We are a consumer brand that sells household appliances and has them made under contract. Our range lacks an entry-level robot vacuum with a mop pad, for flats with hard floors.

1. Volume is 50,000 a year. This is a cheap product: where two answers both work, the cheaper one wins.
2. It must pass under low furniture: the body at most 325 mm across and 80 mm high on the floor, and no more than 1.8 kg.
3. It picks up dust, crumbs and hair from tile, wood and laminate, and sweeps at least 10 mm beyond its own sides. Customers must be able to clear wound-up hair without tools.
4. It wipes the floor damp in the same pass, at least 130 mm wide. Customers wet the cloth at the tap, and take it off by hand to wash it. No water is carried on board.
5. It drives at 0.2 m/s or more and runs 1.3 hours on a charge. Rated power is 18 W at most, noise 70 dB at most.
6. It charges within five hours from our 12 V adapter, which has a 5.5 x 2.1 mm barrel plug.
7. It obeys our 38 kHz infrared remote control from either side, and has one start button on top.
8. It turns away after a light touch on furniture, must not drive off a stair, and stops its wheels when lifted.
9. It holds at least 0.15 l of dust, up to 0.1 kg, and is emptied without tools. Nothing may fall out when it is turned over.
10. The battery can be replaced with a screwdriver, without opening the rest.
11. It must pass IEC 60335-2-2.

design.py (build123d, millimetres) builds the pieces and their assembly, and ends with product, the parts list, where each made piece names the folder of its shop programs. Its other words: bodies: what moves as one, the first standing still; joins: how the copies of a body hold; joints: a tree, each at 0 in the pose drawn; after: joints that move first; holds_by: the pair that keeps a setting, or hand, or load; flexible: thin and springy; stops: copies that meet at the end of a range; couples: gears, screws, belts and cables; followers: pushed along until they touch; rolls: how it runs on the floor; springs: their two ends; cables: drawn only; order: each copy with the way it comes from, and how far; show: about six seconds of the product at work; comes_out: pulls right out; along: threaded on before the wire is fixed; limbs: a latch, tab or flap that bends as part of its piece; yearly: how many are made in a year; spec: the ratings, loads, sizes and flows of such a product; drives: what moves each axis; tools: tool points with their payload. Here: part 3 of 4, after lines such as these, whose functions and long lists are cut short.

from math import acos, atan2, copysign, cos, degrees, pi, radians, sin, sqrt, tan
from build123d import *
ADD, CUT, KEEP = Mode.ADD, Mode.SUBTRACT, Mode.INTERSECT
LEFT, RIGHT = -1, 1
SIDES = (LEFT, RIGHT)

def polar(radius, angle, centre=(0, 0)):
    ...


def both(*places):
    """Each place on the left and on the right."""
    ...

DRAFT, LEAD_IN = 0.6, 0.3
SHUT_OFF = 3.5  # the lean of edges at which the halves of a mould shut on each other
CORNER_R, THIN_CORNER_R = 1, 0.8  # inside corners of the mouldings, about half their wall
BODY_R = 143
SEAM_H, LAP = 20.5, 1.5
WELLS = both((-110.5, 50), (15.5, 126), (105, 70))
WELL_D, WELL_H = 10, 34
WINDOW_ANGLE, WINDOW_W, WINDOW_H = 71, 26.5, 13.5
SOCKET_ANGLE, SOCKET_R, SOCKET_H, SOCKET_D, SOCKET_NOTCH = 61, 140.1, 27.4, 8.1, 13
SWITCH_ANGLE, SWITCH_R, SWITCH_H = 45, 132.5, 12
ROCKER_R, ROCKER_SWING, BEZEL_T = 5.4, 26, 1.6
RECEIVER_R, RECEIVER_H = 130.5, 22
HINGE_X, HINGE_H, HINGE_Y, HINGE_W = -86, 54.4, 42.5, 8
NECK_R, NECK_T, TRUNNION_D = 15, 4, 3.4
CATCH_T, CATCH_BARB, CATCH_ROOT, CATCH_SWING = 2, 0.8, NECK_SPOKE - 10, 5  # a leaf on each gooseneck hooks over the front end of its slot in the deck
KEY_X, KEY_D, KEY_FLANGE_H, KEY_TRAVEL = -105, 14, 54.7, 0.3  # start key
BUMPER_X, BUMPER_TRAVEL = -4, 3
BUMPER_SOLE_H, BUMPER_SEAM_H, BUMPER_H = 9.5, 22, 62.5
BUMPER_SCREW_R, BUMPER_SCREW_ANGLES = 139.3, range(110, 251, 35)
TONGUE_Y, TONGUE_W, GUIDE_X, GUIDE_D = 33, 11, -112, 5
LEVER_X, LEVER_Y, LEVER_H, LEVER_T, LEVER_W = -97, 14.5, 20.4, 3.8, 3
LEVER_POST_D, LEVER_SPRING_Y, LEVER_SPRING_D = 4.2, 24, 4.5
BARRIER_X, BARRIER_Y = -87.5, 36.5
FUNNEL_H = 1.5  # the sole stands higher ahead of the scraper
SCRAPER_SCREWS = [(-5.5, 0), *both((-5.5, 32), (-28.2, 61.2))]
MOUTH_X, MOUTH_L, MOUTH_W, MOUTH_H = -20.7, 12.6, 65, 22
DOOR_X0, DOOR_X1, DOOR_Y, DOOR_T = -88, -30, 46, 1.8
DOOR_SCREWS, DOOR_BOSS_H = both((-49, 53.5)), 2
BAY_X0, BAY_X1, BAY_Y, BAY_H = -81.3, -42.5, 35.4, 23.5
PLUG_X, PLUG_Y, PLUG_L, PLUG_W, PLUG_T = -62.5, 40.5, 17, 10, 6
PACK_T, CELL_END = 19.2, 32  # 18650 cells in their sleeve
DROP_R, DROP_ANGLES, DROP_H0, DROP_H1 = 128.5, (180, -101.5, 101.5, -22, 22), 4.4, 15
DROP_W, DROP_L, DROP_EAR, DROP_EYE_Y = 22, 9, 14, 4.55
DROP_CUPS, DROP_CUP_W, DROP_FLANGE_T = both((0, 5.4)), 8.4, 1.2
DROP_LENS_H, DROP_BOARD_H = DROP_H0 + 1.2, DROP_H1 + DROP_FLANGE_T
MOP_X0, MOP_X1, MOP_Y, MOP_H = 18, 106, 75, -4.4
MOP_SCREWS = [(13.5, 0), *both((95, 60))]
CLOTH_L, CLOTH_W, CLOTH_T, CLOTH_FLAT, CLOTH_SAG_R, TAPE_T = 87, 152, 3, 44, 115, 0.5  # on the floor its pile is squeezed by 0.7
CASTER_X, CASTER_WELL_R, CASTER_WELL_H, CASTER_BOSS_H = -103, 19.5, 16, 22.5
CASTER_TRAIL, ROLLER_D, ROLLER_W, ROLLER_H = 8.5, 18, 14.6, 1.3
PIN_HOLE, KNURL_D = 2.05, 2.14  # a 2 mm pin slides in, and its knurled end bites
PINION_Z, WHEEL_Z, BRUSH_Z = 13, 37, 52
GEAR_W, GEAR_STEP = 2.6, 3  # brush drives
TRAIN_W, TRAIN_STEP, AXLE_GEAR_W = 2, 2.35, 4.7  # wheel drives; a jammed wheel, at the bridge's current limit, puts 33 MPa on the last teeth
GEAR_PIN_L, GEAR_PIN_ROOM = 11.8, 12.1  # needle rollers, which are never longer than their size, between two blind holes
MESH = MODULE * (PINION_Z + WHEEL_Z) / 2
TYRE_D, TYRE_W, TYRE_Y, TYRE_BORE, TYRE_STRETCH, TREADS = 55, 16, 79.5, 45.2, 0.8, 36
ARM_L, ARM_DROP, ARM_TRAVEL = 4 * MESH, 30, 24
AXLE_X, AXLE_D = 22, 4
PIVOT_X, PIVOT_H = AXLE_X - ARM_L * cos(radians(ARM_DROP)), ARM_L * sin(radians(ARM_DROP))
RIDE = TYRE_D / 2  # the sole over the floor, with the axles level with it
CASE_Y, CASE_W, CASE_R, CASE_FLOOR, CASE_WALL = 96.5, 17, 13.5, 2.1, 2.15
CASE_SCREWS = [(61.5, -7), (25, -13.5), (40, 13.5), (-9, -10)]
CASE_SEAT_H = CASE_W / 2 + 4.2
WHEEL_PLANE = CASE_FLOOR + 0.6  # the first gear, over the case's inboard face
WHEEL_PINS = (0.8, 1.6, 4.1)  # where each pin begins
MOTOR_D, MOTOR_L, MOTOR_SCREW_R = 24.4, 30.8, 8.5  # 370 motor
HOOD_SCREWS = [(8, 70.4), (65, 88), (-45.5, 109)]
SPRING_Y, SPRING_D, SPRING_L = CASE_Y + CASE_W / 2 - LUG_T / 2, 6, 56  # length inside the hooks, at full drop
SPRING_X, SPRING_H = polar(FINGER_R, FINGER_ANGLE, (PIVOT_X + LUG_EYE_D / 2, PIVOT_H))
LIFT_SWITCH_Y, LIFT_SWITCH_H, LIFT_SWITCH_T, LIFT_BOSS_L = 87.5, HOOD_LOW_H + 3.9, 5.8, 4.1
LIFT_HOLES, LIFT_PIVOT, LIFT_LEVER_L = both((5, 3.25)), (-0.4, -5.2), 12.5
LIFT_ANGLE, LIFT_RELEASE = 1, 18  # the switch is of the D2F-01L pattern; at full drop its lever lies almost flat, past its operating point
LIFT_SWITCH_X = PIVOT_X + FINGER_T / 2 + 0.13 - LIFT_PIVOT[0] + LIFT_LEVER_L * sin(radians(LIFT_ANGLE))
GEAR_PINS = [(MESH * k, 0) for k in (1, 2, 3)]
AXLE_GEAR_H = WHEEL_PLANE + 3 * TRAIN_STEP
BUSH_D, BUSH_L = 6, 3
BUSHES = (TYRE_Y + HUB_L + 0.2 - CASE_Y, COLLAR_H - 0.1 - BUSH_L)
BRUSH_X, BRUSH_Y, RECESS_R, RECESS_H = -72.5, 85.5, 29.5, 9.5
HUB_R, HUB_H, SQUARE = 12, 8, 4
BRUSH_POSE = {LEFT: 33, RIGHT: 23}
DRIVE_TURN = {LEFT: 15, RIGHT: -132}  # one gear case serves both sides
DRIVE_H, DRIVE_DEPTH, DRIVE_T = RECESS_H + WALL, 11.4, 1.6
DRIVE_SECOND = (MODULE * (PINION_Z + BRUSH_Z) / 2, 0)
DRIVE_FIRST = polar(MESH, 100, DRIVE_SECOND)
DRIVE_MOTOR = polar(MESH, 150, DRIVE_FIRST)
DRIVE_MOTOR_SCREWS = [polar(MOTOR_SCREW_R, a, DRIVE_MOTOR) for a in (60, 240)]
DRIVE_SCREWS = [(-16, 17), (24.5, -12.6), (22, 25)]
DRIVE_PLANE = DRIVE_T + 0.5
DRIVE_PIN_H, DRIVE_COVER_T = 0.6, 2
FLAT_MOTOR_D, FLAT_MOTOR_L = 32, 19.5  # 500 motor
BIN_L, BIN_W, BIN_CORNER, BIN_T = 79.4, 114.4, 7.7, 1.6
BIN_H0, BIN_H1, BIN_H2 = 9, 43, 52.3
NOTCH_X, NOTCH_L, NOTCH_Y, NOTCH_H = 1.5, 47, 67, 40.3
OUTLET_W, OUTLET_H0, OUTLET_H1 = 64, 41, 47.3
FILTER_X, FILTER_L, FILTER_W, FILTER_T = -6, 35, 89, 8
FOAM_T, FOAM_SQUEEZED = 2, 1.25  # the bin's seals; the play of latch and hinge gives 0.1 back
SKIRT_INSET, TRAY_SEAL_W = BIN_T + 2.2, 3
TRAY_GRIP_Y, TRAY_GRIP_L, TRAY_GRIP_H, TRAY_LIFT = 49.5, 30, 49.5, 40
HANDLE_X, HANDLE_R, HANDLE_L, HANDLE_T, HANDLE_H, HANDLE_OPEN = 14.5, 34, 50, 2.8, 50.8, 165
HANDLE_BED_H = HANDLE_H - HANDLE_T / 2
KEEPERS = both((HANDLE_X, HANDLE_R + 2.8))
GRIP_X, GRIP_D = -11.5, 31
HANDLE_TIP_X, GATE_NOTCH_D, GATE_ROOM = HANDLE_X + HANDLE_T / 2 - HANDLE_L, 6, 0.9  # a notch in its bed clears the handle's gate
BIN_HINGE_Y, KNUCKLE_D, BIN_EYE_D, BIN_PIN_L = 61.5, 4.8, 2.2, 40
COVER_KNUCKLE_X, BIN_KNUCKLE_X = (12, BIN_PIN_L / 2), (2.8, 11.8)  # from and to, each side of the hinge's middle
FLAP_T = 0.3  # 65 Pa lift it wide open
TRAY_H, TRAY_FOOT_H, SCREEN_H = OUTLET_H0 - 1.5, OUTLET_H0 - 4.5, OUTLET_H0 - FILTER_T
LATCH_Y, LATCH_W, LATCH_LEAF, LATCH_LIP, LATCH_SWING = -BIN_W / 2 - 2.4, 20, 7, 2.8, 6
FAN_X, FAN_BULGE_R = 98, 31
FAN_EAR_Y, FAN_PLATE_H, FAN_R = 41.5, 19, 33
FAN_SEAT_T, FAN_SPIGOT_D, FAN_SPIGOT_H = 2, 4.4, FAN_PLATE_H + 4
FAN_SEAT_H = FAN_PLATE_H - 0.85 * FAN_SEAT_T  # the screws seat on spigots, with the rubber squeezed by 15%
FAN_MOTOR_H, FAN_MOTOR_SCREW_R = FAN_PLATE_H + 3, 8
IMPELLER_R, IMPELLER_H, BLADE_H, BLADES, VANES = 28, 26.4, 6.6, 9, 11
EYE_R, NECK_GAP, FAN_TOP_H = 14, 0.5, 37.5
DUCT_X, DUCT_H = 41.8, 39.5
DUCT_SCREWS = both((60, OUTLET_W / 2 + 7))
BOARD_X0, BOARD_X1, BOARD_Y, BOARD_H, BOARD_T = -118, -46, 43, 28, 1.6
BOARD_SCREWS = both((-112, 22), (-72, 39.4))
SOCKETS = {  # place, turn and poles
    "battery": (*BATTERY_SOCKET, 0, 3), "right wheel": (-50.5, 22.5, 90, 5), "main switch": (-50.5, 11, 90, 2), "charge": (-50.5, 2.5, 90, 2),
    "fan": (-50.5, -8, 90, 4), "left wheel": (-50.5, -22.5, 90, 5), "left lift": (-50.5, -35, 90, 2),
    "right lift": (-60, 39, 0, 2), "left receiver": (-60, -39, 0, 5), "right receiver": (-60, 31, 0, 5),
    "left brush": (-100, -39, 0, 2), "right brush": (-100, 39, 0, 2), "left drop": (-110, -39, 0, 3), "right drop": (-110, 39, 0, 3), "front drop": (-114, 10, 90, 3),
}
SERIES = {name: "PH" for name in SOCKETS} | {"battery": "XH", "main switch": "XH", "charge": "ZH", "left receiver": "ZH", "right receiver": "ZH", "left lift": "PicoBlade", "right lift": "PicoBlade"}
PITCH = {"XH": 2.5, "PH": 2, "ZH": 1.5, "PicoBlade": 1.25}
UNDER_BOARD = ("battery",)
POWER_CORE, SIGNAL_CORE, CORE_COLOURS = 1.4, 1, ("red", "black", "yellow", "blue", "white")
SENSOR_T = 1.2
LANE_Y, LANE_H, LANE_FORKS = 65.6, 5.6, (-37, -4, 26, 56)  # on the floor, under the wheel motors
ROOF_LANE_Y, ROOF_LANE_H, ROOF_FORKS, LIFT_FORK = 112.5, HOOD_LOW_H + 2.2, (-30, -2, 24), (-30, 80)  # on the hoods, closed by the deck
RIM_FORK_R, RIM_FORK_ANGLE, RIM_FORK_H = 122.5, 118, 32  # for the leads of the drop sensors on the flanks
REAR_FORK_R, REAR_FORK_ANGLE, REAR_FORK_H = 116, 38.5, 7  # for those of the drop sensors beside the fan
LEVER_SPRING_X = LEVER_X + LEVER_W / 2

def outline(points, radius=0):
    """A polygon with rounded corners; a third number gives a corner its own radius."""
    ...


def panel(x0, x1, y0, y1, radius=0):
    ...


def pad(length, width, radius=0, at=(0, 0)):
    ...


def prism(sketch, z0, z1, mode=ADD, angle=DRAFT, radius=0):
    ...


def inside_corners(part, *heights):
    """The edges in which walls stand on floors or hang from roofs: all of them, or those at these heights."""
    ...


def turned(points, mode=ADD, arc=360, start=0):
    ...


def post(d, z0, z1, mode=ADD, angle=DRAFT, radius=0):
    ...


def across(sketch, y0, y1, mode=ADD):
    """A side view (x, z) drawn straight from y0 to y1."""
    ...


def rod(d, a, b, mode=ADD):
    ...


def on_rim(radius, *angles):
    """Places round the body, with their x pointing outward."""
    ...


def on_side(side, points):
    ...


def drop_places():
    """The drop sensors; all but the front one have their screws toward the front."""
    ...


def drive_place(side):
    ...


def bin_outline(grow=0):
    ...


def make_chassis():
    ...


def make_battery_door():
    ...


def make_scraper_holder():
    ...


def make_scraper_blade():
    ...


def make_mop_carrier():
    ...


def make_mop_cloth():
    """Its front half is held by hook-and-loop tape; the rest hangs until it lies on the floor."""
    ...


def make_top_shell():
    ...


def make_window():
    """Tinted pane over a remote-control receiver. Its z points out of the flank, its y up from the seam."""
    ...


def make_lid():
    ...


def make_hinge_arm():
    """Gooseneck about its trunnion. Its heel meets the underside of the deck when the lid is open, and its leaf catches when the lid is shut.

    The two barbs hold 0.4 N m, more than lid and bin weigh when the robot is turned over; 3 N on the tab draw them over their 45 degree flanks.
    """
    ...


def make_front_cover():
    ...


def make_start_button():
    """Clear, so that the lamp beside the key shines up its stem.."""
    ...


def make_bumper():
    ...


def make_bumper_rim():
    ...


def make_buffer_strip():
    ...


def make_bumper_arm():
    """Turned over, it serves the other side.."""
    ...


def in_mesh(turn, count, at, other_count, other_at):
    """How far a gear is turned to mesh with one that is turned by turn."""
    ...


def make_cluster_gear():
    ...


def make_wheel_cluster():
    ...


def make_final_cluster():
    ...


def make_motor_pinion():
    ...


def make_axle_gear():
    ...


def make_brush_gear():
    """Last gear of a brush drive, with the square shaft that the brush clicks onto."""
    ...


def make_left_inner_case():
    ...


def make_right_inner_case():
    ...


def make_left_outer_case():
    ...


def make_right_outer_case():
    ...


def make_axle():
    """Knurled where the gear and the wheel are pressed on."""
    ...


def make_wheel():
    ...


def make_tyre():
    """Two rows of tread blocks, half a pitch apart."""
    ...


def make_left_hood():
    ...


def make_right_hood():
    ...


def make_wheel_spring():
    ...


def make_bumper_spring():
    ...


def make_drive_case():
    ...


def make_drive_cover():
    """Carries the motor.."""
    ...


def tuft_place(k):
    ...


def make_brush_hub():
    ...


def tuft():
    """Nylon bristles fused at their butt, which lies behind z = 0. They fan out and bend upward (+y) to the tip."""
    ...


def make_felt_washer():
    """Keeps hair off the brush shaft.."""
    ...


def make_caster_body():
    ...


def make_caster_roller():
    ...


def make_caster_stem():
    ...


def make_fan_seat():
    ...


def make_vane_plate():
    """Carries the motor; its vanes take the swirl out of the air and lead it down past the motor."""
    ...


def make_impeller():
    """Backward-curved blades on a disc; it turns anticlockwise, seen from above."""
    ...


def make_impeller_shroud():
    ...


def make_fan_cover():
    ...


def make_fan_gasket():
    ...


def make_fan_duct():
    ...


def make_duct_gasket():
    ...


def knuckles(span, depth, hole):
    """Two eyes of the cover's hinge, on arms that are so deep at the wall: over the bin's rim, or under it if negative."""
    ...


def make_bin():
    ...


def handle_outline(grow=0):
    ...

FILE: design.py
def make_bin_cover():
    under, bed_under, pressed = BIN_H2 - BIN_T, HANDLE_BED_H - BIN_T, OUTLET_H0 + FOAM_SQUEEZED
    slope = 180 - HANDLE_OPEN
    foot = polar(HANDLE_T / 2, slope - 90, (HANDLE_X, HANDLE_H))
    ramp_end = foot[0] + (BIN_H2 - foot[1]) / tan(radians(slope))
    with BuildPart() as cover:
        prism(bin_outline(), BIN_H1, BIN_H2)
        fillet(cover.faces().sort_by(Axis.Z)[-1].edges(), 1.2)
        prism(bin_outline(-BIN_T - 0.15), BIN_H1, pressed, angle=0)
        with BuildPart(mode=CUT):
            prism(bin_outline(-BIN_T - 1.4), pressed, under, radius=THIN_CORNER_R)
            prism(handle_outline(1.9), BIN_H2, bed_under, CUT, 0)
            across(outline([(HANDLE_X, bed_under), (HANDLE_X + 3.5, bed_under), (ramp_end + 2, under), (HANDLE_X, under)]), -HANDLE_R - 1.9, HANDLE_R + 1.9, CUT)
            with Locations(*KEEPERS):
                prism(pad(12.4, 8.4, 2), BIN_H2, bed_under, CUT, 0)
            with Locations((GRIP_X, 0)):
                post(GRIP_D + 1.5, HANDLE_BED_H - 1, HANDLE_BED_H - 4, CUT, 40)
        fillet([edge for edge in cover.edges() if edge.is_closed and abs(edge.center().Z - bed_under) < 0.01], THIN_CORNER_R)  # the root of the finger's dish
        # The handle's bed, and the ramp on which it lies when it is pushed right over
        prism(handle_outline(0.3), HANDLE_BED_H, BIN_H2, CUT, 0)
        with Locations((HANDLE_TIP_X - GATE_ROOM + GATE_NOTCH_D / 2, 0)):
            post(GATE_NOTCH_D, HANDLE_BED_H, BIN_H2, CUT, 0)
        across(outline([foot, (ramp_end, BIN_H2), (foot[0], BIN_H2)]), -HANDLE_R - 0.3, HANDLE_R + 0.3, CUT)
        with Locations((GRIP_X, 0)):
            post(GRIP_D - 2, HANDLE_BED_H, HANDLE_BED_H - 2.5, CUT, 40, THIN_CORNER_R)
        with Locations(*KEEPERS):
            prism(pad(9.2, 5.2, 1), HANDLE_BED_H, BIN_H2, CUT, 0)
        prism(panel(30, 50, -OUTLET_W / 2, OUTLET_W / 2), OUTLET_H1, OUTLET_H0, CUT, -SHUT_OFF)
        with Locations((FILTER_X, 0)), GridLocations(FILTER_L - 10, FILTER_W - 1.5, 2, 2):  # ribs that press the filter onto its gasket
            prism(pad(1.3, 3.4), under + 0.5, SCREEN_H + FOAM_SQUEEZED + FILTER_T)
        knuckles(COVER_KNUCKLE_X, 5.5, PIN_HOLE)
        # Latch on two leaves, with its barb 0.7 under the bin's ledge
        tip = NOTCH_H + 0.3
        with BuildSketch(Plane.YZ.offset(NOTCH_X)):
            add(outline([(LATCH_Y - 0.2, BIN_H2), (LATCH_Y - LATCH_LIP, BIN_H2), (LATCH_Y - LATCH_LIP, BIN_H2 - 1.3), (LATCH_Y - 1.4, BIN_H2 - 1.3), (LATCH_Y - 1.2, tip), (LATCH_Y - 0.05, tip)]))
        extrude(amount=LATCH_W / 2 + LATCH_LEAF, both=True)
        with BuildSketch(Plane.YZ.offset(NOTCH_X)):
            add(outline([(LATCH_Y - 0.5, BIN_H1 - 1.2), (LATCH_Y + 0.9, BIN_H1 - 1.2), (LATCH_Y - 0.05, tip), (LATCH_Y - 0.5, tip)]))
        extrude(amount=LATCH_W / 2 - 1, both=True)
        with Locations((NOTCH_X, 0)), GridLocations(LATCH_W + LATCH_LEAF, 1, 2, 1):
            prism(panel(-LATCH_LEAF / 2, LATCH_LEAF / 2, LATCH_Y - 0.6, -BIN_W / 2 + 1.6), BIN_H2 - 1, BIN_H2, angle=0)
    return cover.part


def make_bin_handle():
    with BuildPart() as handle:
        prism(handle_outline(), -HANDLE_T / 2, HANDLE_T / 2, angle=0)
        prism(panel(HANDLE_X, HANDLE_X + 5, -50, 50), -2, 2, CUT, 0)
        rod(HANDLE_T, (HANDLE_X, -HANDLE_R - 3.5, 0), (HANDLE_X, HANDLE_R + 3.5, 0))
        with Locations((GRIP_X, 0)):
            turned([(0, -2), (GRIP_D / 2 - 1.5, -2), (GRIP_D / 2 - 1.5, -0.4), (GRIP_D / 2 + 1, 2), (0, 2)], CUT)
    return handle.part


def make_handle_keeper():
    with BuildPart() as keeper:
        prism(pad(9, 5, 1), 0, 4)
        across(outline([(-1.55, -1), (1.55, -1), (1.5, HANDLE_T + 0.15, 1.4), (-1.5, HANDLE_T + 0.15, 1.4)]), -3, 1.2, CUT)
    return keeper.part


def make_mouth():
    """The suction throat, which stands through the bin's floor and the sole."""
    with BuildPart() as mouth:
        prism(pad(MOUTH_L, MOUTH_W, 3.2), BIN_H0, 0)
        prism(pad(MOUTH_L + 5, MOUTH_W + 4, 4, (-0.75, 0)), BIN_H0 - 1.5, BIN_H0, angle=0)
        prism(pad(MOUTH_L + 1.5, MOUTH_W, 3, (-0.75, 0)), BIN_H0, MOUTH_H)
        prism(pad(MOUTH_L - 3, MOUTH_W - 3, 1.8), 0, MOUTH_H, CUT)
    return mouth.part


def make_flap():
    """Soft sheet that the air lifts, and that keeps the dust in when the fan stops.."""
    with BuildPart() as flap:
        extrude(pad(MOUTH_L + 1, MOUTH_W - 1, 2.5), FLAP_T)
    return flap.part


def make_filter_tray():
    """Parts the dust room from the clean side."""
    with BuildPart() as tray:
        prism(bin_outline(-SKIRT_INSET), TRAY_H, TRAY_FOOT_H, angle=0)
        prism(bin_outline(-SKIRT_INSET - 1.2), TRAY_FOOT_H, TRAY_H, CUT, 0, THIN_CORNER_R)
        prism(bin_outline(-BIN_T - 0.2), TRAY_H, OUTLET_H0, angle=0)
        for side in SIDES:  # two grips stand out of the open bin; it is lifted by them, with its filter, to empty the bin
            across(outline([(-TRAY_GRIP_L / 2, TRAY_H + 0.5), (TRAY_GRIP_L / 2, TRAY_H + 0.5), (TRAY_GRIP_L / 2 - 2, TRAY_GRIP_H, 3), (2 - TRAY_GRIP_L / 2, TRAY_GRIP_H, 3)]), side * (TRAY_GRIP_Y - 0.8), side * (TRAY_GRIP_Y + 0.8))
        draft([f for f in tray.faces().filter_by(Axis.Y) if f.center().Z > OUTLET_H0], Plane.XY.offset(OUTLET_H0), DRAFT)
        with Locations((FILTER_X, 0)):
            prism(pad(FILTER_L + 3.4, FILTER_W + 3.4, 2.5), TRAY_H, SCREEN_H - 1.4)
            prism(pad(FILTER_L + 0.4, FILTER_W + 0.4, 1), OUTLET_H0, SCREEN_H, CUT, radius=THIN_CORNER_R)
        fillet(inside_corners(tray, TRAY_H, OUTLET_H0).filter_by_position(Axis.Y, -TRAY_GRIP_Y - 1, TRAY_GRIP_Y + 1).filter_by_position(Axis.X, -FILTER_L + 5, FILTER_L - 5), THIN_CORNER_R)
        with BuildSketch(Plane.XY.offset(SCREEN_H - 1.4)):
            with Locations((FILTER_X, 0)), GridLocations(15.2, 3.2, 2, 26):
                Rectangle(13.6, 1.8)
        extrude(amount=1.4, mode=CUT)
    return tray.part


def make_tray_seal():
    """Soft foam, glued under the tray's flange and round its skirt. The bin's wall squeezes it by 28%, and lets it go at about 10 N.."""
    with BuildPart() as seal:
        with BuildSketch():
            add(bin_outline(TRAY_SEAL_W - SKIRT_INSET))
            add(bin_outline(-SKIRT_INSET), mode=CUT)
        extrude(amount=FOAM_T)
    return seal.part


def make_filter_gasket():
    with BuildPart() as gasket:
        with BuildSketch():
            add(pad(FILTER_L, FILTER_W, 1))
            add(pad(FILTER_L - 5, FILTER_W - 5, 1), mode=CUT)
        extrude(amount=FOAM_T)
    return gasket.part


def make_cover_gasket():
    """Lies on the tray's edge under the cover's lip, and is open at the outlet.."""
    with BuildPart() as gasket:
        with BuildSketch():
            add(bin_outline(-BIN_T - 0.2))
            add(bin_outline(-BIN_T - 3.2), mode=CUT)
            add(panel(30, 50, -OUTLET_W / 2, OUTLET_W / 2), mode=CUT)
        extrude(amount=FOAM_T)
    return gasket.part


# Boards


def make_main_board():
    with BuildPart() as board:
        with BuildSketch():
            add(panel(BOARD_X0, BOARD_X1, -BOARD_Y, BOARD_Y, 2))
            with Locations(*BOARD_SCREWS):
                Circle(1.45, mode=CUT)
        extrude(amount=BOARD_T)
    return board.part


def make_drop_board():
    with BuildPart() as board:
        with BuildSketch():
            add(panel(-DROP_L / 2, DROP_L / 2, -DROP_W / 2, DROP_EAR + 3, 1))
            with Locations((0, DROP_EAR)):
                Circle(1.2, mode=CUT)
        extrude(amount=SENSOR_T)
    return board.part


def make_drop_lens():
    """A tinted cup, which the board holds down."""
    with BuildPart() as lens:
        prism(pad(DROP_L - 0.4, DROP_CUP_W), DROP_H1, DROP_BOARD_H, angle=0)
        prism(pad(DROP_L - 2.8, DROP_CUP_W), DROP_H1, DROP_LENS_H)
        prism(pad(DROP_L - 4.9, DROP_CUP_W - 2.1), DROP_BOARD_H, DROP_LENS_H + 1.2, CUT)
    return lens.part


def make_battery_pad():
    with BuildPart() as part:
        extrude(pad(30, 60, 3), 1.5)
    return part.part


# Bought parts


def screw(d, length, head_d=None, head_h=None, washer=0):
    """Pan head with a cross recess; a tapping screw unless the head's sizes are given."""
    tip = (0.1 * d, 0.8 * d) if head_d is None else (0.38 * d, 0.12 * d)
    r, h = (head_d or 1.9 * d) / 2, head_h or 0.83 * d
    with BuildPart() as part:
        turned([(0, -length), (tip[0], -length), (d / 2, tip[1] - length), (d / 2, 0), (r, 0), (r, 0.5 * h), (0.66 * r, h), (0, h)])
        if washer:
            post(washer, 0, 0.6, angle=0)
        with Locations((0, 0, h)), PolarLocations(0, 2, angular_range=180):
            Box(d, 0.2 * d, h, mode=CUT)
    return part.part


def dowel(d, length):
    with BuildPart() as pin:
        turned([(0, 0), (d / 2 - 0.2, 0), (d / 2, 0.2), (d / 2, length - 0.2), (d / 2 - 0.2, length), (0, length)])
    return pin.part


def knurled_pin(length):
    """2 mm, with its knurled end at z = 0."""
    with BuildPart() as pin:
        turned([(0, 0), (0.9, 0), (KNURL_D / 2, 0.2), (KNURL_D / 2, 4), (1, 4.4), (1, length - 0.2), (0.8, length), (0, length)])
    return pin.part


def bush():
    with BuildPart() as part:
        turned([(AXLE_D / 2 + 0.02, 0), (BUSH_D / 2, 0, 0.2), (BUSH_D / 2, BUSH_L, 0.2), (AXLE_D / 2 + 0.02, BUSH_L)])
    return part.part


def e_clip():
    with BuildPart() as clip:
        with BuildSketch():
            Circle(3.5)
            Circle(1.6, mode=CUT)
            add(outline([(0, -1.35), (4, -1.5), (4, 1.5), (0, 1.35)]), mode=CUT)
        extrude(amount=0.6)
    return clip.part


def motor_can(d, length, screw_d, screw_r, boss_d=6.4, tail=False):
    """Its face is on z = 0 and its can below; two tapped holes lie on y."""
    with BuildPart() as can:
        turned([(1.05, -length), (d / 2, -length, 0.6), (d / 2, 0, 0.8), (boss_d / 2, 0), (boss_d / 2, 1.6), (1.05, 1.6)])
        with Locations(*both((0, screw_r))):
            post(screw_d, 0, -4, CUT, 0)
        if tail:  # encoder board with its Hall sensor and socket
            turned([(2, -length), (d / 2 - 0.4, -length), (d / 2 - 0.4, -length - 1.2), (2, -length - 1.2)])
            prism(pad(4.5, 12, at=(-9, 0)), -length - 1, -length - 5, angle=0)
            prism(pad(3, 4, at=(8, 0)), -length - 1, -length - 2.7, angle=0)
        else:  # terminals
            with Locations(*both((0, d / 2 - 5))):
                prism(pad(2.4, 0.8), -length + 1, -length - 1.5, angle=0)
    return can.part


def motor_shaft(length, out, magnet=False):
    """Its end has a straight knurl, which bites into pinion or impeller; drawn plain."""
    with BuildPart() as shaft:
        post(2, -length + 0.5, out, angle=0)
        if magnet:
            post(2, -length + 1, -length - 4.4, angle=0)
            post(11, -length - 1.8, -length - 4.4, angle=0)
    return shaft.part


def battery_pack():
    """Two 18650 cells side by side in a sleeve, with their protection board at one end."""
    with BuildPart() as pack:
        across(pad(37.4, PACK_T, PACK_T / 2 - 0.1, (0, PACK_T / 2)), -35, CELL_END)
        fillet(pack.faces().sort_by(Axis.Y)[0].edges(), 1)  # the sleeve is shrunk over the cells' shoulders
        across(pad(30, 14, 2, (0, PACK_T / 2)), CELL_END, 35)
    return pack.part


def battery_plug():
    """The pack's plug in the socket of the board's lead, lying on edge."""
    with BuildPart() as pair:
        prism(panel(-PLUG_L / 2, 3, -PLUG_T / 2, PLUG_T / 2, 0.4), 0, PLUG_W, angle=0)
        prism(panel(3, PLUG_L / 2, 0.9 - PLUG_T / 2, PLUG_T / 2 - 0.9), 0.9, PLUG_W - 0.9, angle=0)
        prism(panel(PLUG_L / 2 - 1, PLUG_L / 2, 0.3 - PLUG_T / 2, PLUG_T / 2 - 0.3), 0, PLUG_W, angle=0)
    return pair.part


def pleated_filter():
    with BuildPart() as part:
        prism(pad(FILTER_L, FILTER_W, 1), 0, FILTER_T, angle=0)
        prism(pad(FILTER_L - 3, FILTER_W - 3), 0, FILTER_T, CUT, 0)
        pleats, half = 40, FILTER_W / 2 - 1.2
        ridge = [(half * (k / pleats - 1), 0.3 + (FILTER_T - 2) * (k % 2)) for k in range(2 * pleats + 1)]
        with BuildSketch(Plane.YZ):
            Polygon(*ridge, *[(y, z + 1.4) for y, z in ridge[::-1]], align=None)
        extrude(amount=FILTER_L / 2 - 1, both=True)
    return part.part


def lift_switch():
    """Subminiature microswitch on its side, with its lever toward -x."""
    half = LIFT_SWITCH_T / 2
    with BuildPart() as switch:
        prism(panel(0, 6.5, -6.4, 6.4), -half, half, angle=0)
        with Locations(LIFT_PIVOT):
            for way in SIDES:
                prism(pad(2, 2), way * 1.8, way * half, angle=0)
            post(0.9, -half, half, CUT, 0)
        with Locations((8, 0)), GridLocations(1, 5, 1, 3):
            prism(pad(3.2, 0.6), -0.5, 0.5, angle=0)
        with Locations(*LIFT_HOLES):
            post(2.1, -half, half, CUT, 0)
    return switch.part


def lift_lever():
    """As the wheel arm holds it at full drop."""
    with BuildPart() as lever:
        with Locations(Pos(*LIFT_PIVOT) * Rot(0, 0, LIFT_ANGLE)):
            prism(panel(-0.15, 0.15, 0, LIFT_LEVER_L), -1.7, 1.7, angle=0)
            post(0.8, -LIFT_SWITCH_T / 2, LIFT_SWITCH_T / 2, angle=0)
    return lever.part


def light_barrier():
    """Slotted photo-interrupter, hanging from z = 0."""
    with BuildPart() as barrier:
        across(panel(-3.2, 3.2, -10.8, 0), -6.5, 6.5)
        prism(pad(7, 5), -2.6, -11, CUT, 0)
    return barrier.part


def key_body():
    with BuildPart() as key:
        prism(pad(6, 6), 0, 3.6, angle=0)
        post(3.7, 3.6, 2.6 - KEY_TRAVEL, CUT, 0)
    return key.part


def key_plunger():
    with BuildPart() as plunger:
        post(3.5, 2.6, 5, angle=0)
    return plunger.part


def rocker_switch():
    """KCD11 snap-in rocker; its panel face is on z = 0 and it is worked from below."""
    with BuildPart() as switch:
        prism(pad(10.2, 15, 0.8), 0, -BEZEL_T, angle=0)
        prism(pad(8.6, 13.6), 0, 10, angle=0)
        rod(2 * ROCKER_R + 0.1, (-3.25, 0, -BEZEL_T), (3.25, 0, -BEZEL_T), CUT)
        with BuildSketch(Plane.YZ):  # its two catches
            for way in SIDES:
                add(outline([(way * 6.5, 1.7), (way * 7.3, 1.7), (way * 6.8, 5), (way * 6.5, 5)]))
        extrude(amount=2, both=True)
        with Locations(*both((0, 2.6))):
            prism(pad(3.6, 0.6), 9, 15, angle=0)
    return switch.part


def rocker():
    """About its pivot, switched off."""
    with BuildPart() as part:
        with BuildSketch(Plane.YZ):
            Circle(ROCKER_R)
            add(outline([polar(7, 184), (0, -1.1), polar(7, -4 - ROCKER_SWING), (7, -7), (-7, -7)]), mode=CUT)
        extrude(amount=3.2, both=True)
    return part.part


def barrel_socket():
    """Snap-in socket for a 5.5 x 2.1 barrel plug; its panel face is on z = 0."""
    with BuildPart() as jack:
        turned([(0, -10), (3, -10), (3, -8), (4, -8), (4, -4.5), (4.4, -2.3), (4, -2.3), (4, 0), (5, 0), (5, 1.8), (2.85, 1.8), (2.85, -7), (1, -7), (1, 0), (0, 0)])
    return jack.part


def receiver():
    """38 kHz receiver on a small board, looking along +x."""
    with BuildPart() as part:
        prism(panel(-3.2, 7.5, -5.5, 5.5, 1), 0, 1.2, angle=0)
        prism(panel(3.6, 6.6, -3, 3), 1, 9, angle=0)
        rod(4, (6, 0, 5.5), (8.2, 0, 5.5))
        post(2.4, 0, 1.2, CUT, 0)
    return part.part


def tape():
    with BuildPart() as part:
        extrude(pad(36, 140, 2), TAPE_T)
    return part.part


# Places

SOLE = Pos(0, 0, RIDE)
OVER = Rot(180, 0, 0)
BOARD_TOP = BOARD_H + BOARD_T
DROP_TOP = DROP_BOARD_H + SENSOR_T
DRIVE_TOP = DRIVE_DEPTH + DRIVE_COVER_T
SWITCH_PLACE = SOLE * on_rim(SWITCH_R, SWITCH_ANGLE)[0] * Pos(0, 0, SWITCH_H)
NAMES = {LEFT: "left", RIGHT: "right"}


def at(x, y, z):
    """A point of the body, in the room."""
    return [x, y, z + RIDE]


def from_above(places, z):
    return [SOLE * Pos(*place, z) for place in places]


def from_below(places, z):
    return [place * OVER for place in from_above(places, z)]


def case_place(side):
    return SOLE * Location(Plane((PIVOT_X, side * CASE_Y, PIVOT_H), x_dir=(cos(radians(ARM_DROP)), 0, -sin(radians(ARM_DROP))), z_dir=(0, side, 0)))


def gear_case(side):
    return SOLE * drive_place(side) * Pos(0, 0, DRIVE_H)


def flat_motor(side):
    return gear_case(side) * Pos(*DRIVE_MOTOR, DRIVE_TOP) * Rot(0, 0, -30) * OVER


def lift_place(side):
    """The left switch lies on its other side, so that both levers point outboard."""
    return SOLE * Pos(LIFT_SWITCH_X, side * LIFT_SWITCH_Y, LIFT_SWITCH_H) * Rot(90 - 90 * side, 0, 0)


def wheel_turns():
    """How far the three cluster gears and the axle gear stand turned, from the motor outward."""
    turns = [0]
    for k in range(4):
        turns.append(in_mesh(turns[-1], PINION_Z, (MESH * k, 0), WHEEL_Z, (MESH * (k + 1), 0)))
    return turns[1:]


def brush_turns(side):
    """The same for a brush drive, from the brush back to the motor."""
    last = BRUSH_POSE[side] - DRIVE_TURN[side]
    second = in_mesh(last, BRUSH_Z, (0, 0), PINION_Z, DRIVE_SECOND)
    first = in_mesh(second, WHEEL_Z, DRIVE_SECOND, PINION_Z, DRIVE_FIRST)
    return last, second, first, in_mesh(first, WHEEL_Z, DRIVE_FIRST, PINION_Z, DRIVE_MOTOR)


def brush_place(side):
    return SOLE * Pos(BRUSH_X, side * BRUSH_Y) * Rot(0, 0, BRUSH_POSE[side])


def outward(radius, angle, z):
    """On the flank, with z pointing out and y up."""
    return SOLE * Location(Plane((*polar(radius, angle), z), x_dir=(*polar(1, angle + 90), 0), z_dir=(*polar(1, angle), 0)))


if __name__ == "__main__":
    cluster, pinion, axle_gear, brush_gear, axle = make_cluster_gear(), make_motor_pinion(), make_axle_gear(), make_brush_gear(), make_axle()
    wheel_cluster, final_cluster = make_wheel_cluster(), make_final_cluster()
    wheel, tyre, wheel_spring, bumper_spring, bumper_arm = make_wheel(), make_tyre(), make_wheel_spring(), make_bumper_spring(), make_bumper_arm()
    drive_case, drive_cover, hub, bristles, felt = make_drive_case(), make_drive_cover(), make_brush_hub(), tuft(), make_felt_washer()
    window, hinge_arm, keeper, lens, drop_board = make_window(), make_hinge_arm(), make_handle_keeper(), make_drop_lens(), make_drop_board()
    wheel_motor, wheel_rotor = motor_can(MOTOR_D, MOTOR_L, 2.5, MOTOR_SCREW_R, tail=True), motor_shaft(MOTOR_L, 6.5, magnet=True)
    brush_motor, brush_rotor = motor_can(FLAT_MOTOR_D, FLAT_MOTOR_L, 2, MOTOR_SCREW_R), motor_shaft(FLAT_MOTOR_L, 6.2)
    gear_pin, axle_bush, micro, barrier, eye = dowel(2, GEAR_PIN_L), bush(), lift_switch(), light_barrier(), receiver()
    shell_screw, mid_screw, long_screw, small_screw, case_screw = screw(2.9, 9.5), screw(2.6, 8), screw(2.6, 12), screw(2.2, 6.5), screw(2.2, 9.5)
    collar_screw, switch_screw, motor_screw, wheel_motor_screw = screw(2.2, 5, washer=7), screw(2, 10), screw(2, 5, 4, 1.6), screw(2.5, 5, 5, 2.1)
    bumper, caster, fan = SOLE * Pos(BUMPER_X, 0), SOLE * Pos(CASTER_X, 0), SOLE * Pos(FAN_X, 0)
    tape_place = SOLE * Pos(MOP_X0 + CLOTH_FLAT / 2, 0, MOP_H)

    assembly = Compound(children=[
        SOLE * make_chassis(),  # Chassis-1
        SOLE * make_top_shell(),  # Top shell-1
        *[outward(BODY_R, side * WINDOW_ANGLE, SEAM_H) * window for side in SIDES],  # Window
        SOLE * make_lid(),  # Lid-1
        *[SOLE * Pos(HINGE_X, side * HINGE_Y, HINGE_H) * Rot(90, 0, 0) * hinge_arm for side in SIDES],  # Hinge arm
        SOLE * make_front_cover(),  # Front cover-1
        SOLE * Pos(KEY_X, 0) * make_start_button(),  # Start button-1
        bumper * make_bumper(),  # Bumper-1
        bumper * make_bumper_rim(),  # Bumper rim-1
        bumper * make_buffer_strip(),  # Buffer strip-1
        *[SOLE * Pos(LEVER_X, side * LEVER_Y, LEVER_H) * Rot(90 - 90 * side, 0, 0) * bumper_arm for side in SIDES],  # Bumper arm
        *[SOLE * Pos(LEVER_SPRING_X, side * LEVER_SPRING_Y, LEVER_H) * Rot(0, 90, 0) * bumper_spring for side in SIDES],  # Bumper spring
        SOLE * make_battery_door(),  # Battery door-1
        SOLE * Pos(BAY_X0 / 2 + BAY_X1 / 2, 0, FUNNEL_H + DOOR_T) * make_battery_pad(),  # Battery pad-1
        SOLE * Pos(BAY_X0 / 2 + BAY_X1 / 2, 0, BAY_H - PACK_T) * battery_pack(),  # Battery-1
        SOLE * Pos(PLUG_X, PLUG_Y, FUNNEL_H + DOOR_T) * battery_plug(),  # Battery plug-1
        SOLE * make_scraper_holder(),  # Scraper holder-1
        SOLE * make_scraper_blade(),  # Scraper blade-1
        SOLE * make_mop_carrier(),  # Mop carrier-1
        tape_place * Pos(0, 0, -TAPE_T) * tape(),  # Hook tape-1
        tape_place * Pos(0, 0, -2 * TAPE_T) * tape(),  # Loop tape-1
        SOLE * Pos(MOP_X0, 0, MOP_H - 2 * TAPE_T - CLOTH_T) * make_mop_cloth(),  # Mop cloth-1
        caster * make_caster_body(),  # Caster body-1
        caster * make_caster_stem(),  # Caster stem-1
        caster * Pos(0, 0, CASTER_BOSS_H + 0.1) * e_clip(),  # Stem clip-1
        caster * Pos(-CASTER_TRAIL, 0, ROLLER_H) * Rot(90, 0, 0) * make_caster_roller(),  # Caster roller-1

        caster * Pos(-CASTER_TRAIL, 13, ROLLER_H) * Rot(90, 0, 0) * knurled_pin(26),  # Roller pin-1
        case_place(LEFT) * make_left_inner_case(),  # Left inner case-1
        case_place(RIGHT) * make_right_inner_case(),  # Right inner case-1
        case_place(LEFT) * make_left_outer_case(),  # Left outer case-1
        case_place(RIGHT) * make_right_outer_case(),  # Right outer case-1
        *[case_place(side) * wheel_motor for side in SIDES],  # Wheel motor
        *[case_place(side) * wheel_rotor for side in SIDES],  # Wheel rotor
        *[case_place(side) * Pos(0, 0, WHEEL_PLANE - 0.4) * pinion for side in SIDES],  # Motor pinion
        *[case_place(side) * Pos(*pin, z) * gear_pin for side in SIDES for pin, z in zip(GEAR_PINS, WHEEL_PINS)],  # Gear pin
        *[case_place(side) * Pos(*GEAR_PINS[k], WHEEL_PLANE + k * TRAIN_STEP) * Rot(0, 0, wheel_turns()[k]) * wheel_cluster for side in SIDES for k in range(2)],  # Wheel cluster
        *[case_place(side) * Pos(*GEAR_PINS[2], WHEEL_PLANE + 2 * TRAIN_STEP) * Rot(0, 0, wheel_turns()[2]) * final_cluster for side in SIDES],  # Final cluster
        *[case_place(side) * Pos(ARM_L, 0, AXLE_GEAR_H) * Rot(0, 0, wheel_turns()[3]) * axle_gear for side in SIDES],  # Axle gear
        *[case_place(side) * Pos(ARM_L, 0, z) * axle_bush for side in SIDES for z in BUSHES],  # Axle bush
        *[case_place(side) * Pos(ARM_L, 0) * axle for side in SIDES],  # Axle
        *[case_place(side) * Pos(ARM_L, 0, TYRE_Y - CASE_Y) * wheel for side in SIDES],  # Wheel
        *[case_place(side) * Pos(ARM_L, 0, TYRE_Y - CASE_Y) * Rot(0, 0, 2.5) * tyre for side in SIDES],  # Tyre
        SOLE * make_left_hood(),  # Left hood-1
        SOLE * make_right_hood(),  # Right hood-1
        *[SOLE * Pos(SPRING_X, side * SPRING_Y, SPRING_H) * Rot(0, 90, 0) * wheel_spring for side in SIDES],  # Wheel spring
        *[lift_place(side) * micro for side in SIDES],  # Lift switch
        *[lift_place(side) * lift_lever() for side in SIDES],  # Lift lever
        *[gear_case(side) * drive_case for side in SIDES],  # Drive case
        *[gear_case(side) * drive_cover for side in SIDES],  # Drive cover
        *[flat_motor(side) * brush_motor for side in SIDES],  # Brush motor
        *[flat_motor(side) * brush_rotor for side in SIDES],  # Brush rotor
        *[gear_case(side) * Pos(*DRIVE_MOTOR, DRIVE_DEPTH - 0.6) * Rot(0, 0, brush_turns(side)[3]) * OVER * pinion for side in SIDES],  # Motor pinion
        *[gear_case(side) * Pos(*pin, DRIVE_PIN_H) * gear_pin for side in SIDES for pin in (DRIVE_SECOND, DRIVE_FIRST)],  # Gear pin
        *[gear_case(side) * Pos(*pin, DRIVE_PLANE + k * GEAR_STEP + GEAR_W) * Rot(0, 0, brush_turns(side)[k]) * OVER * cluster for side in SIDES for k, pin in ((1, DRIVE_SECOND), (2, DRIVE_FIRST))],  # Cluster gear
        *[brush_place(side) * Pos(0, 0, DRIVE_H + DRIVE_PLANE) * brush_gear for side in SIDES],  # Brush gear
        *[brush_place(side) * Pos(0, 0, HUB_H) * felt for side in SIDES],  # Felt washer
        *[brush_place(side) * hub for side in SIDES],  # Brush hub
        *[brush_place(side) * tuft_place(k) * bristles for side in SIDES for k in range(3)],  # Bristle tuft
        fan * Pos(0, 0, FAN_SEAT_H) * make_fan_seat(),  # Fan seat-1
        fan * make_vane_plate(),  # Vane plate-1
        fan * Pos(0, 0, FAN_MOTOR_H) * motor_can(28, 15, 2, FAN_MOTOR_SCREW_R, 8),  # Fan motor-1
        fan * Pos(0, 0, FAN_MOTOR_H) * motor_shaft(15, 10),  # Fan rotor-1
        fan * Pos(0, 0, IMPELLER_H) * make_impeller(),  # Impeller-1
        fan * Pos(0, 0, IMPELLER_H + BLADE_H) * make_impeller_shroud(),  # Impeller shroud-1
        fan * make_fan_cover(),  # Fan cover-1
        fan * Pos(0, 0, FAN_TOP_H) * make_fan_gasket(),  # Fan gasket-1
        SOLE * make_fan_duct(),  # Fan duct-1
        SOLE * Pos(DUCT_X, 0, OUTLET_H0 / 2 + OUTLET_H1 / 2) * Rot(0, -90, 0) * make_duct_gasket(),  # Duct gasket-1
        SOLE * make_bin(),  # Bin-1
        SOLE * make_bin_cover(),  # Bin cover-1
        SOLE * Pos(NOTCH_X + BIN_PIN_L / 2, BIN_HINGE_Y, BIN_H1) * Rot(0, -90, 0) * knurled_pin(BIN_PIN_L),  # Bin pin-1
        SOLE * Pos(0, 0, HANDLE_H) * make_bin_handle(),  # Bin handle-1
        *[SOLE * Pos(x, y, HANDLE_BED_H) * Rot(0, 0, 180 * (y < 0)) * keeper for x, y in KEEPERS],  # Handle keeper
        SOLE * Pos(MOUTH_X, 0) * make_mouth(),  # Mouth-1
        SOLE * Pos(MOUTH_X - 0.75, 0, MOUTH_H) * make_flap(),  # Flap-1
        SOLE * make_filter_tray(),  # Filter tray-1
        SOLE * Pos(0, 0, TRAY_H - FOAM_T) * make_tray_seal(),  # Tray seal-1
        SOLE * Pos(0, 0, OUTLET_H0) * make_cover_gasket(),  # Cover gasket-1
        SOLE * Pos(FILTER_X, 0, SCREEN_H) * make_filter_gasket(),  # Filter gasket-1
        SOLE * Pos(FILTER_X, 0, SCREEN_H + FOAM_SQUEEZED) * pleated_filter(),  # Filter-1
        SOLE * Pos(0, 0, BOARD_H) * make_main_board(),  # Main board-1
        *[place * barrier for place in from_above(both((BARRIER_X, BARRIER_Y)), BOARD_H)],  # Light barrier
        SOLE * Pos(KEY_X, 0, BOARD_TOP) * key_body(),  # Start key-1
        SOLE * Pos(KEY_X, 0, BOARD_TOP) * key_plunger(),  # Key plunger-1
        *[SOLE * place * Pos(*cup) * lens for place in drop_places() for cup in DROP_CUPS],  # Drop lens
        *[SOLE * place * Pos(0, 0, DROP_TOP) * Rot(0, 180, 0) * drop_board for place in drop_places()],  # Drop board
        *[SOLE * place * Pos(0, 0, RECEIVER_H) * eye for place in on_rim(RECEIVER_R, -WINDOW_ANGLE, WINDOW_ANGLE)],  # Receiver
        SWITCH_PLACE * rocker_switch(),  # Main switch-1
        SWITCH_PLACE * Pos(0, 0, -BEZEL_T) * rocker(),  # Switch rocker-1
        outward(SOCKET_R, SOCKET_ANGLE, SOCKET_H) * barrel_socket(),  # Charging socket-1
        *[place * shell_screw for place in from_below(WELLS, WELL_H)],  # Shell screw
        *[place * mid_screw for place in from_above([p for side in SIDES for p in on_side(side, HOOD_SCREWS)], PIVOT_H + 2)],  # Screw
        *[place * mid_screw for place in from_above(BOARD_SCREWS, BOARD_TOP) + from_above(DUCT_SCREWS, OUTLET_H0 + 0.3)],  # Screw
        *[place * mid_screw for place in from_below(MOP_SCREWS, -1.6)],  # Screw
        *[place * mid_screw for place in from_below(DOOR_SCREWS, FUNNEL_H + DOOR_T + 0.5)],  # Door screw
        *[gear_case(side) * Pos(*place, DRIVE_TOP) * long_screw for side in SIDES for place in DRIVE_SCREWS],  # Long screw
        *[SOLE * place * Pos(0, 0, RECEIVER_H + 1.2) * small_screw for place in on_rim(RECEIVER_R, -WINDOW_ANGLE, WINDOW_ANGLE)],  # Small screw
        *[Pos(BUMPER_X, 0) * place * small_screw for place in from_below([polar(BUMPER_SCREW_R, angle) for angle in BUMPER_SCREW_ANGLES], BUMPER_SEAM_H - 2)],  # Small screw
        *[place * small_screw for place in from_below(SCRAPER_SCREWS, -0.1)],  # Small screw
        *[case_place(side) * Pos(*place, CASE_SEAT_H) * case_screw for side in SIDES for place in on_side(-side, CASE_SCREWS)],  # Case screw
        *[SOLE * place * Pos(0, DROP_EAR, DROP_TOP) * case_screw for place in drop_places()],  # Case screw
        *[place * collar_screw for place in from_above(both((GUIDE_X, TONGUE_Y)), BUMPER_SOLE_H + 2.2) + from_above(both((LEVER_X, LEVER_Y)), LEVER_H + LEVER_T / 2 + 0.2)],  # Collar screw
        *[place * collar_screw for place in from_above(both((FAN_X, FAN_EAR_Y)), FAN_SPIGOT_H)],  # Collar screw
        *[SOLE * Pos(LIFT_SWITCH_X + x, side * LIFT_SWITCH_Y + y, LIFT_SWITCH_H + LIFT_SWITCH_T / 2) * switch_screw for side in SIDES for x, y in LIFT_HOLES],  # Switch screw
        *[case_place(side) * Pos(*place, CASE_FLOOR) * wheel_motor_screw for side in SIDES for place in both((0, MOTOR_SCREW_R))],  # Wheel motor screw
        *[gear_case(side) * Pos(*place, DRIVE_DEPTH - 0.4) * OVER * motor_screw for side in SIDES for place in DRIVE_MOTOR_SCREWS],  # Motor screw
        *[place * motor_screw for place in from_above(both((FAN_X, FAN_MOTOR_SCREW_R)), FAN_MOTOR_H + 2)],  # Motor screw
    ])


# The product

UP, DOWN, ACROSS = [0, 0, 1], [0, 0, -1], [0, 1, 0]
BLACK = "#141414 plastic"


def made(name, material="ABS", finish=BLACK, **more):
    return {name: {"folder": name.lower().replace(" ", "_"), "material": material, "finish": finish, **more}}


def copies(name, first, last=None):
    return [f"{name}-{k}" for k in range(first, (last or first) + 1)]


def tapped(d, pitch, radius):
    return [{"male": False, "d": d, "pitch": pitch, "from": [x, y, 0], "to": [x, y, -4]} for x, y in both((0, radius))]


def put(what, way=UP, travel=60, **more):
    return {"put": [what] if isinstance(what, str) else what, "from": way, "travel": travel, **more}


def group(name, first, *steps):
    return {"group": name, "steps": [{"put": [first]}, *steps]}


def hinge(name, on, place, axis, **more):
    return {"name": name, "type": "hinge", "on": on, "moves": name, "at": list(place.position if isinstance(place, Location) else place), "axis": axis, **more}


def mesh(follows, drive, ratio, *between):
    return {"follows": follows, "drive": drive, "ratio": -ratio, "between": list(between)}


def wheel_module(side):
    """Bodies, joints and the rest of one wheel module."""
    s, n, out, back = NAMES[side], 1 + (side > 0), [0, side, 0], [0, -side, 0]
    inner, outer, cover = (f"{s.title()} {part}-1" for part in ("inner case", "outer case", "hood"))
    arm, wheel, rotor, gears = f"{s} suspension", f"{s} wheel", f"{s} wheel rotor", [f"{s} wheel gear {k}" for k in (1, 2, 3)]
    pins, screws, motor_screws = copies("Gear pin", 3 * n - 2, 3 * n), copies("Case screw", 4 * n - 3, 4 * n), copies("Wheel motor screw", 2 * n - 1, 2 * n)
    clusters, bushes = [*copies("Wheel cluster", 2 * n - 1, 2 * n), f"Final cluster-{n}"], copies("Axle bush", 2 * n - 1, 2 * n)
    lift, switch, lever = f"{s} lift switch", f"Lift switch-{n}", f"Lift lever-{n}"
    train, meshing = [rotor, *gears, wheel], [f"Motor pinion-{n}", *clusters, f"Axle gear-{n}"]
    return {
        "bodies": {arm: [inner, outer, f"Wheel motor-{n}", *bushes, *pins, *screws, *motor_screws], wheel: [f"{part}-{n}" for part in ("Wheel", "Tyre", "Axle", "Axle gear")],
                   lift: [lever], rotor: [f"Wheel rotor-{n}", f"Motor pinion-{n}"], **{gear: [copy] for gear, copy in zip(gears, clusters)}},
        "joins": [[f"Motor pinion-{n}", f"Wheel rotor-{n}", "press"], [f"Axle gear-{n}", f"Axle-{n}", "press"], [f"Wheel-{n}", f"Axle-{n}", "press"], [f"Tyre-{n}", f"Wheel-{n}", "press"],
                  *[[one, inner, "press"] for one in bushes]],
        "joints": [hinge(arm, "frame", case_place(side), ACROSS, range=[-ARM_TRAVEL, 0]), *[hinge(name, arm, case_place(side) * Pos(MESH * k, 0, CASE_W / 2), ACROSS) for k, name in enumerate(train)],
                   hinge(lift, "frame", lift_place(side) * Pos(*LIFT_PIVOT), [0, 0, side], range=[0, LIFT_RELEASE], holds_by=[switch, lever])],
        "followers": [{"joint": lift, "between": [lever, inner], "toward": 1}],
        "stops": [{"joint": arm, "at": 0, "between": [inner, "Chassis-1"]}, {"joint": arm, "at": -ARM_TRAVEL, "between": [outer, cover]}],
        "couples": [mesh(train[k], train[k + 1], WHEEL_Z / PINION_Z, meshing[k], meshing[k + 1]) for k in (3, 2, 1, 0)],
        "springs": [{"copy": f"Wheel spring-{n}", "from": [arm, at(SPRING_X, side * SPRING_Y, SPRING_H)], "to": ["frame", at(SPRING_X + SPRING_L, side * SPRING_Y, SPRING_H)]}],
        "drives": [{"joint": wheel, "by": [f"Wheel motor-{n}", f"Wheel rotor-{n}"], "rated": 0.05, "peak": 0.2, "speed": 520}],  # the peak is the bridge's current limit; the tyre slips at 0.13
        "order": [group(f"{s} axle", f"Axle-{n}", put(f"Axle gear-{n}", out, 15)), group(f"{s} rim", f"Wheel-{n}", put(f"Tyre-{n}", out, 25)),
                  group(f"{s} arm", inner, put(bushes[0], back, 15), put(bushes[1], out, 20), put([f"Wheel motor-{n}", f"Wheel rotor-{n}"], back), put(motor_screws, out, 25), put(f"Motor pinion-{n}", out, 20), put(pins, out, 20),
                        *[put(gear, out, 20) for gear in clusters], put(f"@{s} axle", out, 40), put(outer, out, 20), put(screws, out, 25), put(f"@{s} rim", back, 60)),
                  put(f"@{s} arm", UP, 90), put(cover), put(copies("Screw", 3 * n - 2, 3 * n)), put([switch, lever]), put(copies("Switch screw", 2 * n - 1, 2 * n)), put(f"Wheel spring-{n}")],
    }


def brush_drive(side):
    s, n = NAMES[side], 1 + (side > 0)
    train = [f"{s} brush", f"{s} brush gear 2", f"{s} brush gear 1", f"{s} brush rotor"]
    meshing, tufts = [f"Brush gear-{n}", *copies("Cluster gear", 2 * n - 1, 2 * n), f"Motor pinion-{n + 2}"], copies("Bristle tuft", 3 * n - 2, 3 * n)
    return {
        "bodies": dict(zip(train, ([meshing[0], f"Brush hub-{n}", *tufts], [meshing[1]], [meshing[2]], [meshing[3], f"Brush rotor-{n}"]))),
        "joins": [[meshing[3], f"Brush rotor-{n}", "press"], [f"Brush hub-{n}", meshing[0], "snap"], *[[f"Brush hub-{n}", one, "overmould"] for one in tufts]],
        "joints": [hinge(name, "frame", gear_case(side) * Pos(*place, DRIVE_PLANE), UP) for name, place in zip(train, ((0, 0), DRIVE_SECOND, DRIVE_FIRST, DRIVE_MOTOR))],
        "couples": [mesh(train[k + 1], train[k], count / PINION_Z, meshing[k + 1], meshing[k]) for k, count in enumerate((BRUSH_Z, WHEEL_Z, WHEEL_Z))],
        "drives": [{"joint": train[0], "by": [f"Brush motor-{n}", f"Brush rotor-{n}"], "rated": 0.02, "peak": 0.1, "speed": 900}],
        "order": [group(f"{s} brush motor", f"Drive cover-{n}", put([f"Brush motor-{n}", f"Brush rotor-{n}"]), put(copies("Motor screw", 2 * n - 1, 2 * n), DOWN, 25), put(meshing[3], DOWN, 20)),
                  put(f"Drive case-{n}"), put(copies("Gear pin", 5 + 2 * n, 6 + 2 * n)), *[put(gear) for gear in meshing[:3]], put(f"@{s} brush motor"), put(copies("Long screw", 3 * n - 2, 3 * n))],
    }


def brush_steps(side):
    n = 1 + (side > 0)
    brush = {"group": f"{NAMES[side]} side brush", "steps": [{"put": copies("Bristle tuft", 3 * n - 2, 3 * n)}, put(f"Brush hub-{n}", UP, 15)]}  # the hub isn't put on but moulded round its tufts
    return [brush, put(f"Felt washer-{n}", DOWN, 25), put(f"@{brush['group']}", DOWN, 25)]


def lead(socket, way, end, heading, body="frame"):
    """The cores that leave a plug on the main board, run as a bundle through the points of way, and arrive along heading.

    end: a point for the bundle, or a terminal for each core.
    """
    x, y, turn, poles = SOCKETS[socket]
    d, pitch = POWER_CORE if SERIES[socket] == "XH" else SIGNAL_CORE, PITCH[SERIES[socket]]
    ends = [Vector(terminal) for terminal in end] if isinstance(end, list) else []
    plug, out = (Vector(x, y, BOARD_H), Vector(DOWN)) if socket in UNDER_BOARD else (Vector(x, y, BOARD_TOP), Vector(UP))
    points = [plug, plug + out * 6, *map(Vector, way), sum(ends, Vector()) / poles if ends else Vector(end)]
    ways = [out, out, *[((b - a).normalized() + (c - b).normalized()).normalized() for a, b, c in zip(points[1:], points[2:], points[3:])], Vector(heading).normalized()]
    row = [Vector(*polar(1, turn))]
    for ahead in ways[1:]:
        row.append((row[-1] - ahead * row[-1].dot(ahead)).normalized())
    cores = []
    for k, colour in enumerate(CORE_COLOURS[:poles]):
        u, v = polar((d + 0.05) / 2 / sin(pi / poles), 180 + 360 * k / poles)
        line = [point + side * u + ahead.cross(side) * v for point, side, ahead in zip(points, row, ways)]
        line[:2] = [point + row[0] * pitch * (k - (poles - 1) / 2) for point in points[:2]]
        line[-1] = ends[k] if ends else line[-1]
        cores.append({"d": d, "finish": f"{colour} rubber", "through": [[body if point is line[-1] else "frame", at(*point), list(ahead)] for point, ahead in zip(line, ways)]})
    return cores


def battery_leads():
    """The board's lead loops through the bay, 50 mm long, so that the plug comes out with the pack and is parted between the fingers."""
    x0, x1 = PLUG_X - PLUG_L / 2, PLUG_X + PLUG_L / 2
    poles = [FUNNEL_H + DOOR_T + PLUG_W / 2 + PITCH["XH"] * k for k in (1, 0, -1)]
    pack = [{"d": POWER_CORE, "finish": f"{colour} rubber", "through": [["frame", at(x1, PLUG_Y, z), [1, 0, 0]], ["frame", at(-48.2, 35, z + 3), [0, -1, 0]]]} for colour, z in zip(CORE_COLOURS, poles)]
    return [*lead("battery", [(-58, PLUG_Y, 17), (-72, PLUG_Y, 17.3), (-78.3, PLUG_Y, 13)], [(x0, PLUG_Y, z) for z in poles], (1, 0, 0)), *pack]


def lane(side, rise=0):
    """Through the forks on the floor."""
    return [(x, side * LANE_Y, LANE_H + rise) for x in (LANE_FORKS[0] - 1, -28, *LANE_FORKS[1:], LANE_FORKS[-1] + 5)]


def in_body(place):
    return place.position - Vector(0, 0, RIDE)


def rear_drop_lead(side):
    """Three cores run on from a receiver's board to the drop sensor beside the fan."""
    way = [Vector(*polar(r, side * angle), z) for r, angle, z in (
        (RECEIVER_R + 1, WINDOW_ANGLE - 1.8, RECEIVER_H), (132.5, 67, 16.5), (133.5, 62.5, 14.5), (125.5, 55.5, 12), (118, 47, 9),
        (REAR_FORK_R, REAR_FORK_ANGLE, REAR_FORK_H), (118.5, 28.5, 15), (121.5, 23, 22.5), (DROP_R - 3, DROP_ANGLES[-1] - 3.2, DROP_TOP),
    )]
    cores = [{"d": SIGNAL_CORE, "finish": f"{colour} rubber", "through": []} for colour in CORE_COLOURS[:3]]
    for before, point, after in zip([way[0], *way], way, [*way[1:], way[-1]]):
        run = after - before
        ahead = Vector(DOWN) if point is way[0] or point is way[-1] else run.normalized()
        aside = Vector(-run.Y, run.X, 0).normalized()
        for k, core in enumerate(cores):
            u, v = polar((SIGNAL_CORE + 0.05) / 2 / sin(pi / 3), 120 * k)
            core["through"].append(["frame", at(*(point + aside * u + ahead.cross(aside) * v)), list(ahead)])
    return cores


def side_leads(side):
    s = NAMES[side]
    plug = in_body(case_place(side) * Pos(-11.2, 0, -MOTOR_L - 3.2))
    motor_tabs = [in_body(flat_motor(side) * Pos(0, -side * way * (FLAT_MOTOR_D / 2 - 5), -FLAT_MOTOR_L - 1.2)) for way in SIDES]  # the two turn opposite ways
    switch_tabs = [in_body(lift_place(side) * Pos(9.6, y)) for y in (-5, 0)]
    receiver_at, drop_at = polar(RECEIVER_R + 1, side * (WINDOW_ANGLE + 1.7)), polar(DROP_R - 3, side * 98.3)
    return [
        *lead(f"{s} wheel", on_side(side, [(-51, 30, 43), (-50, 47, 42), (-42, 59, 37.5)]), plug, (cos(radians(ARM_DROP)), 0, -sin(radians(ARM_DROP))), f"{s} suspension"),
        *lead(f"{s} lift", on_side(side, [(-51, 46, 46.5), (-46, 66, 47.5), (-39, 78.5, 45.5), (*LIFT_FORK, 44.5), (-22, 79.3, 44.5), (-6.5, 74, 45), (1, 79.5, 45)]), switch_tabs, (-1, 0, 0)),
        *lead(f"{s} receiver", on_side(side, [(-60, 47, 46.5), (-56, 70, 48.3), (-50, 96, 46), (-41, 110.5, 44.5), *[(x, ROOF_LANE_Y, ROOF_LANE_H) for x in (ROOF_FORKS[0] - 1, *ROOF_FORKS[1:])], (31, 114, ROOF_LANE_H + 0.4), (37.5, 122.5, 40.5)]), (*receiver_at, RECEIVER_H + 1.2), DOWN),
        *lead(f"{s} brush", [(-101, side * 48.5, 41), (-90, side * 59, 47)], motor_tabs, (1, side * 0.5, -0.1)),
        *lead(f"{s} drop", on_side(side, [(-104, 43, 41.5), (-99, 54, 40), (-96, 70, 35), *[(*polar(RIM_FORK_R, RIM_FORK_ANGLE + turn), RIM_FORK_H) for turn in (9, 0, -2)], (-42, 118.3, 31), (-26, 122.5, 28)]), (*drop_at, DROP_TOP), DOWN),
    ]


CATCH_X, CATCH_Z = polar(NECK_R + (NECK_T - CATCH_T) / 2, CATCH_ROOT)
LEVER_SWING = degrees(atan2(BUMPER_TRAVEL, TONGUE_Y - LEVER_Y))
WHEELS, BRUSHES = [wheel_module(side) for side in SIDES], [brush_drive(side) for side in SIDES]


def gathered(key, modules=WHEELS + BRUSHES):
    return [item for module in modules for item in module.get(key, [])]


WHEEL_MOTOR = "brushed DC motor size 370, 7.4 V 1.2 W 5700 rpm, with knurled shaft and Hall encoder"
BRUSH_MOTOR = "brushed DC motor size 500, 7.4 V 0.8 W 4900 rpm, with knurled shaft"
FAN_MOTOR = "brushless DC motor 28 x 15, 7.4 V 10 W 14000 rpm, with knurled shaft and driver"
KEY, MICROSWITCH, ROCKER_SWITCH = "tactile switch 6 x 6 x 5", "subminiature microswitch with lever 30 V 0.1 A", "snap-in rocker switch KCD11 3 A"
TAPE = "hook-and-loop tape 36 x 140"  # its halves part by hand, so that the cloth can be washed; listed as one unit

product = {
    "name": "Robot vacuum with mop pad",
    "yearly": 50000,
    "pieces": {
        **{name: entry for piece in (
            "Chassis", "Top shell", "Lid", "Front cover", "Bumper", "Bumper rim", "Battery door", "Scraper holder", "Mop carrier", "Left inner case", "Right inner case",
            "Left outer case", "Right outer case", "Wheel", "Left hood", "Right hood", "Vane plate", "Fan cover", "Fan duct", "Bin handle", "Filter tray"
        ) for name, entry in made(piece).items()},
        **made("Impeller", "PA6", "white plastic"), **made("Impeller shroud", "PA6", "white plastic"), **made("Mouth", finish="#e07818 plastic"),
        **made("Bin", finish="clear"), **made("Bin cover", "PC", "clear"), **made("Start button", "PC", "clear"), **made("Hinge arm", "PC"), **made("Handle keeper", "PC"),
        **made("Window", "PC", "#2a2a2e plastic"), **made("Drop lens", "PC", "#2a2a2e plastic"),
        **made("Cluster gear", "acetal (POM)", "white plastic"), **made("Wheel cluster", "acetal (POM)", "white plastic"), **made("Final cluster", "acetal (POM)", "white plastic"),
        **made("Bumper arm", "acetal (POM)"),  # carbon black, so that its flag stops infrared light
        **made("Drive case", "acetal (POM)"), **made("Drive cover", "acetal (POM)"),
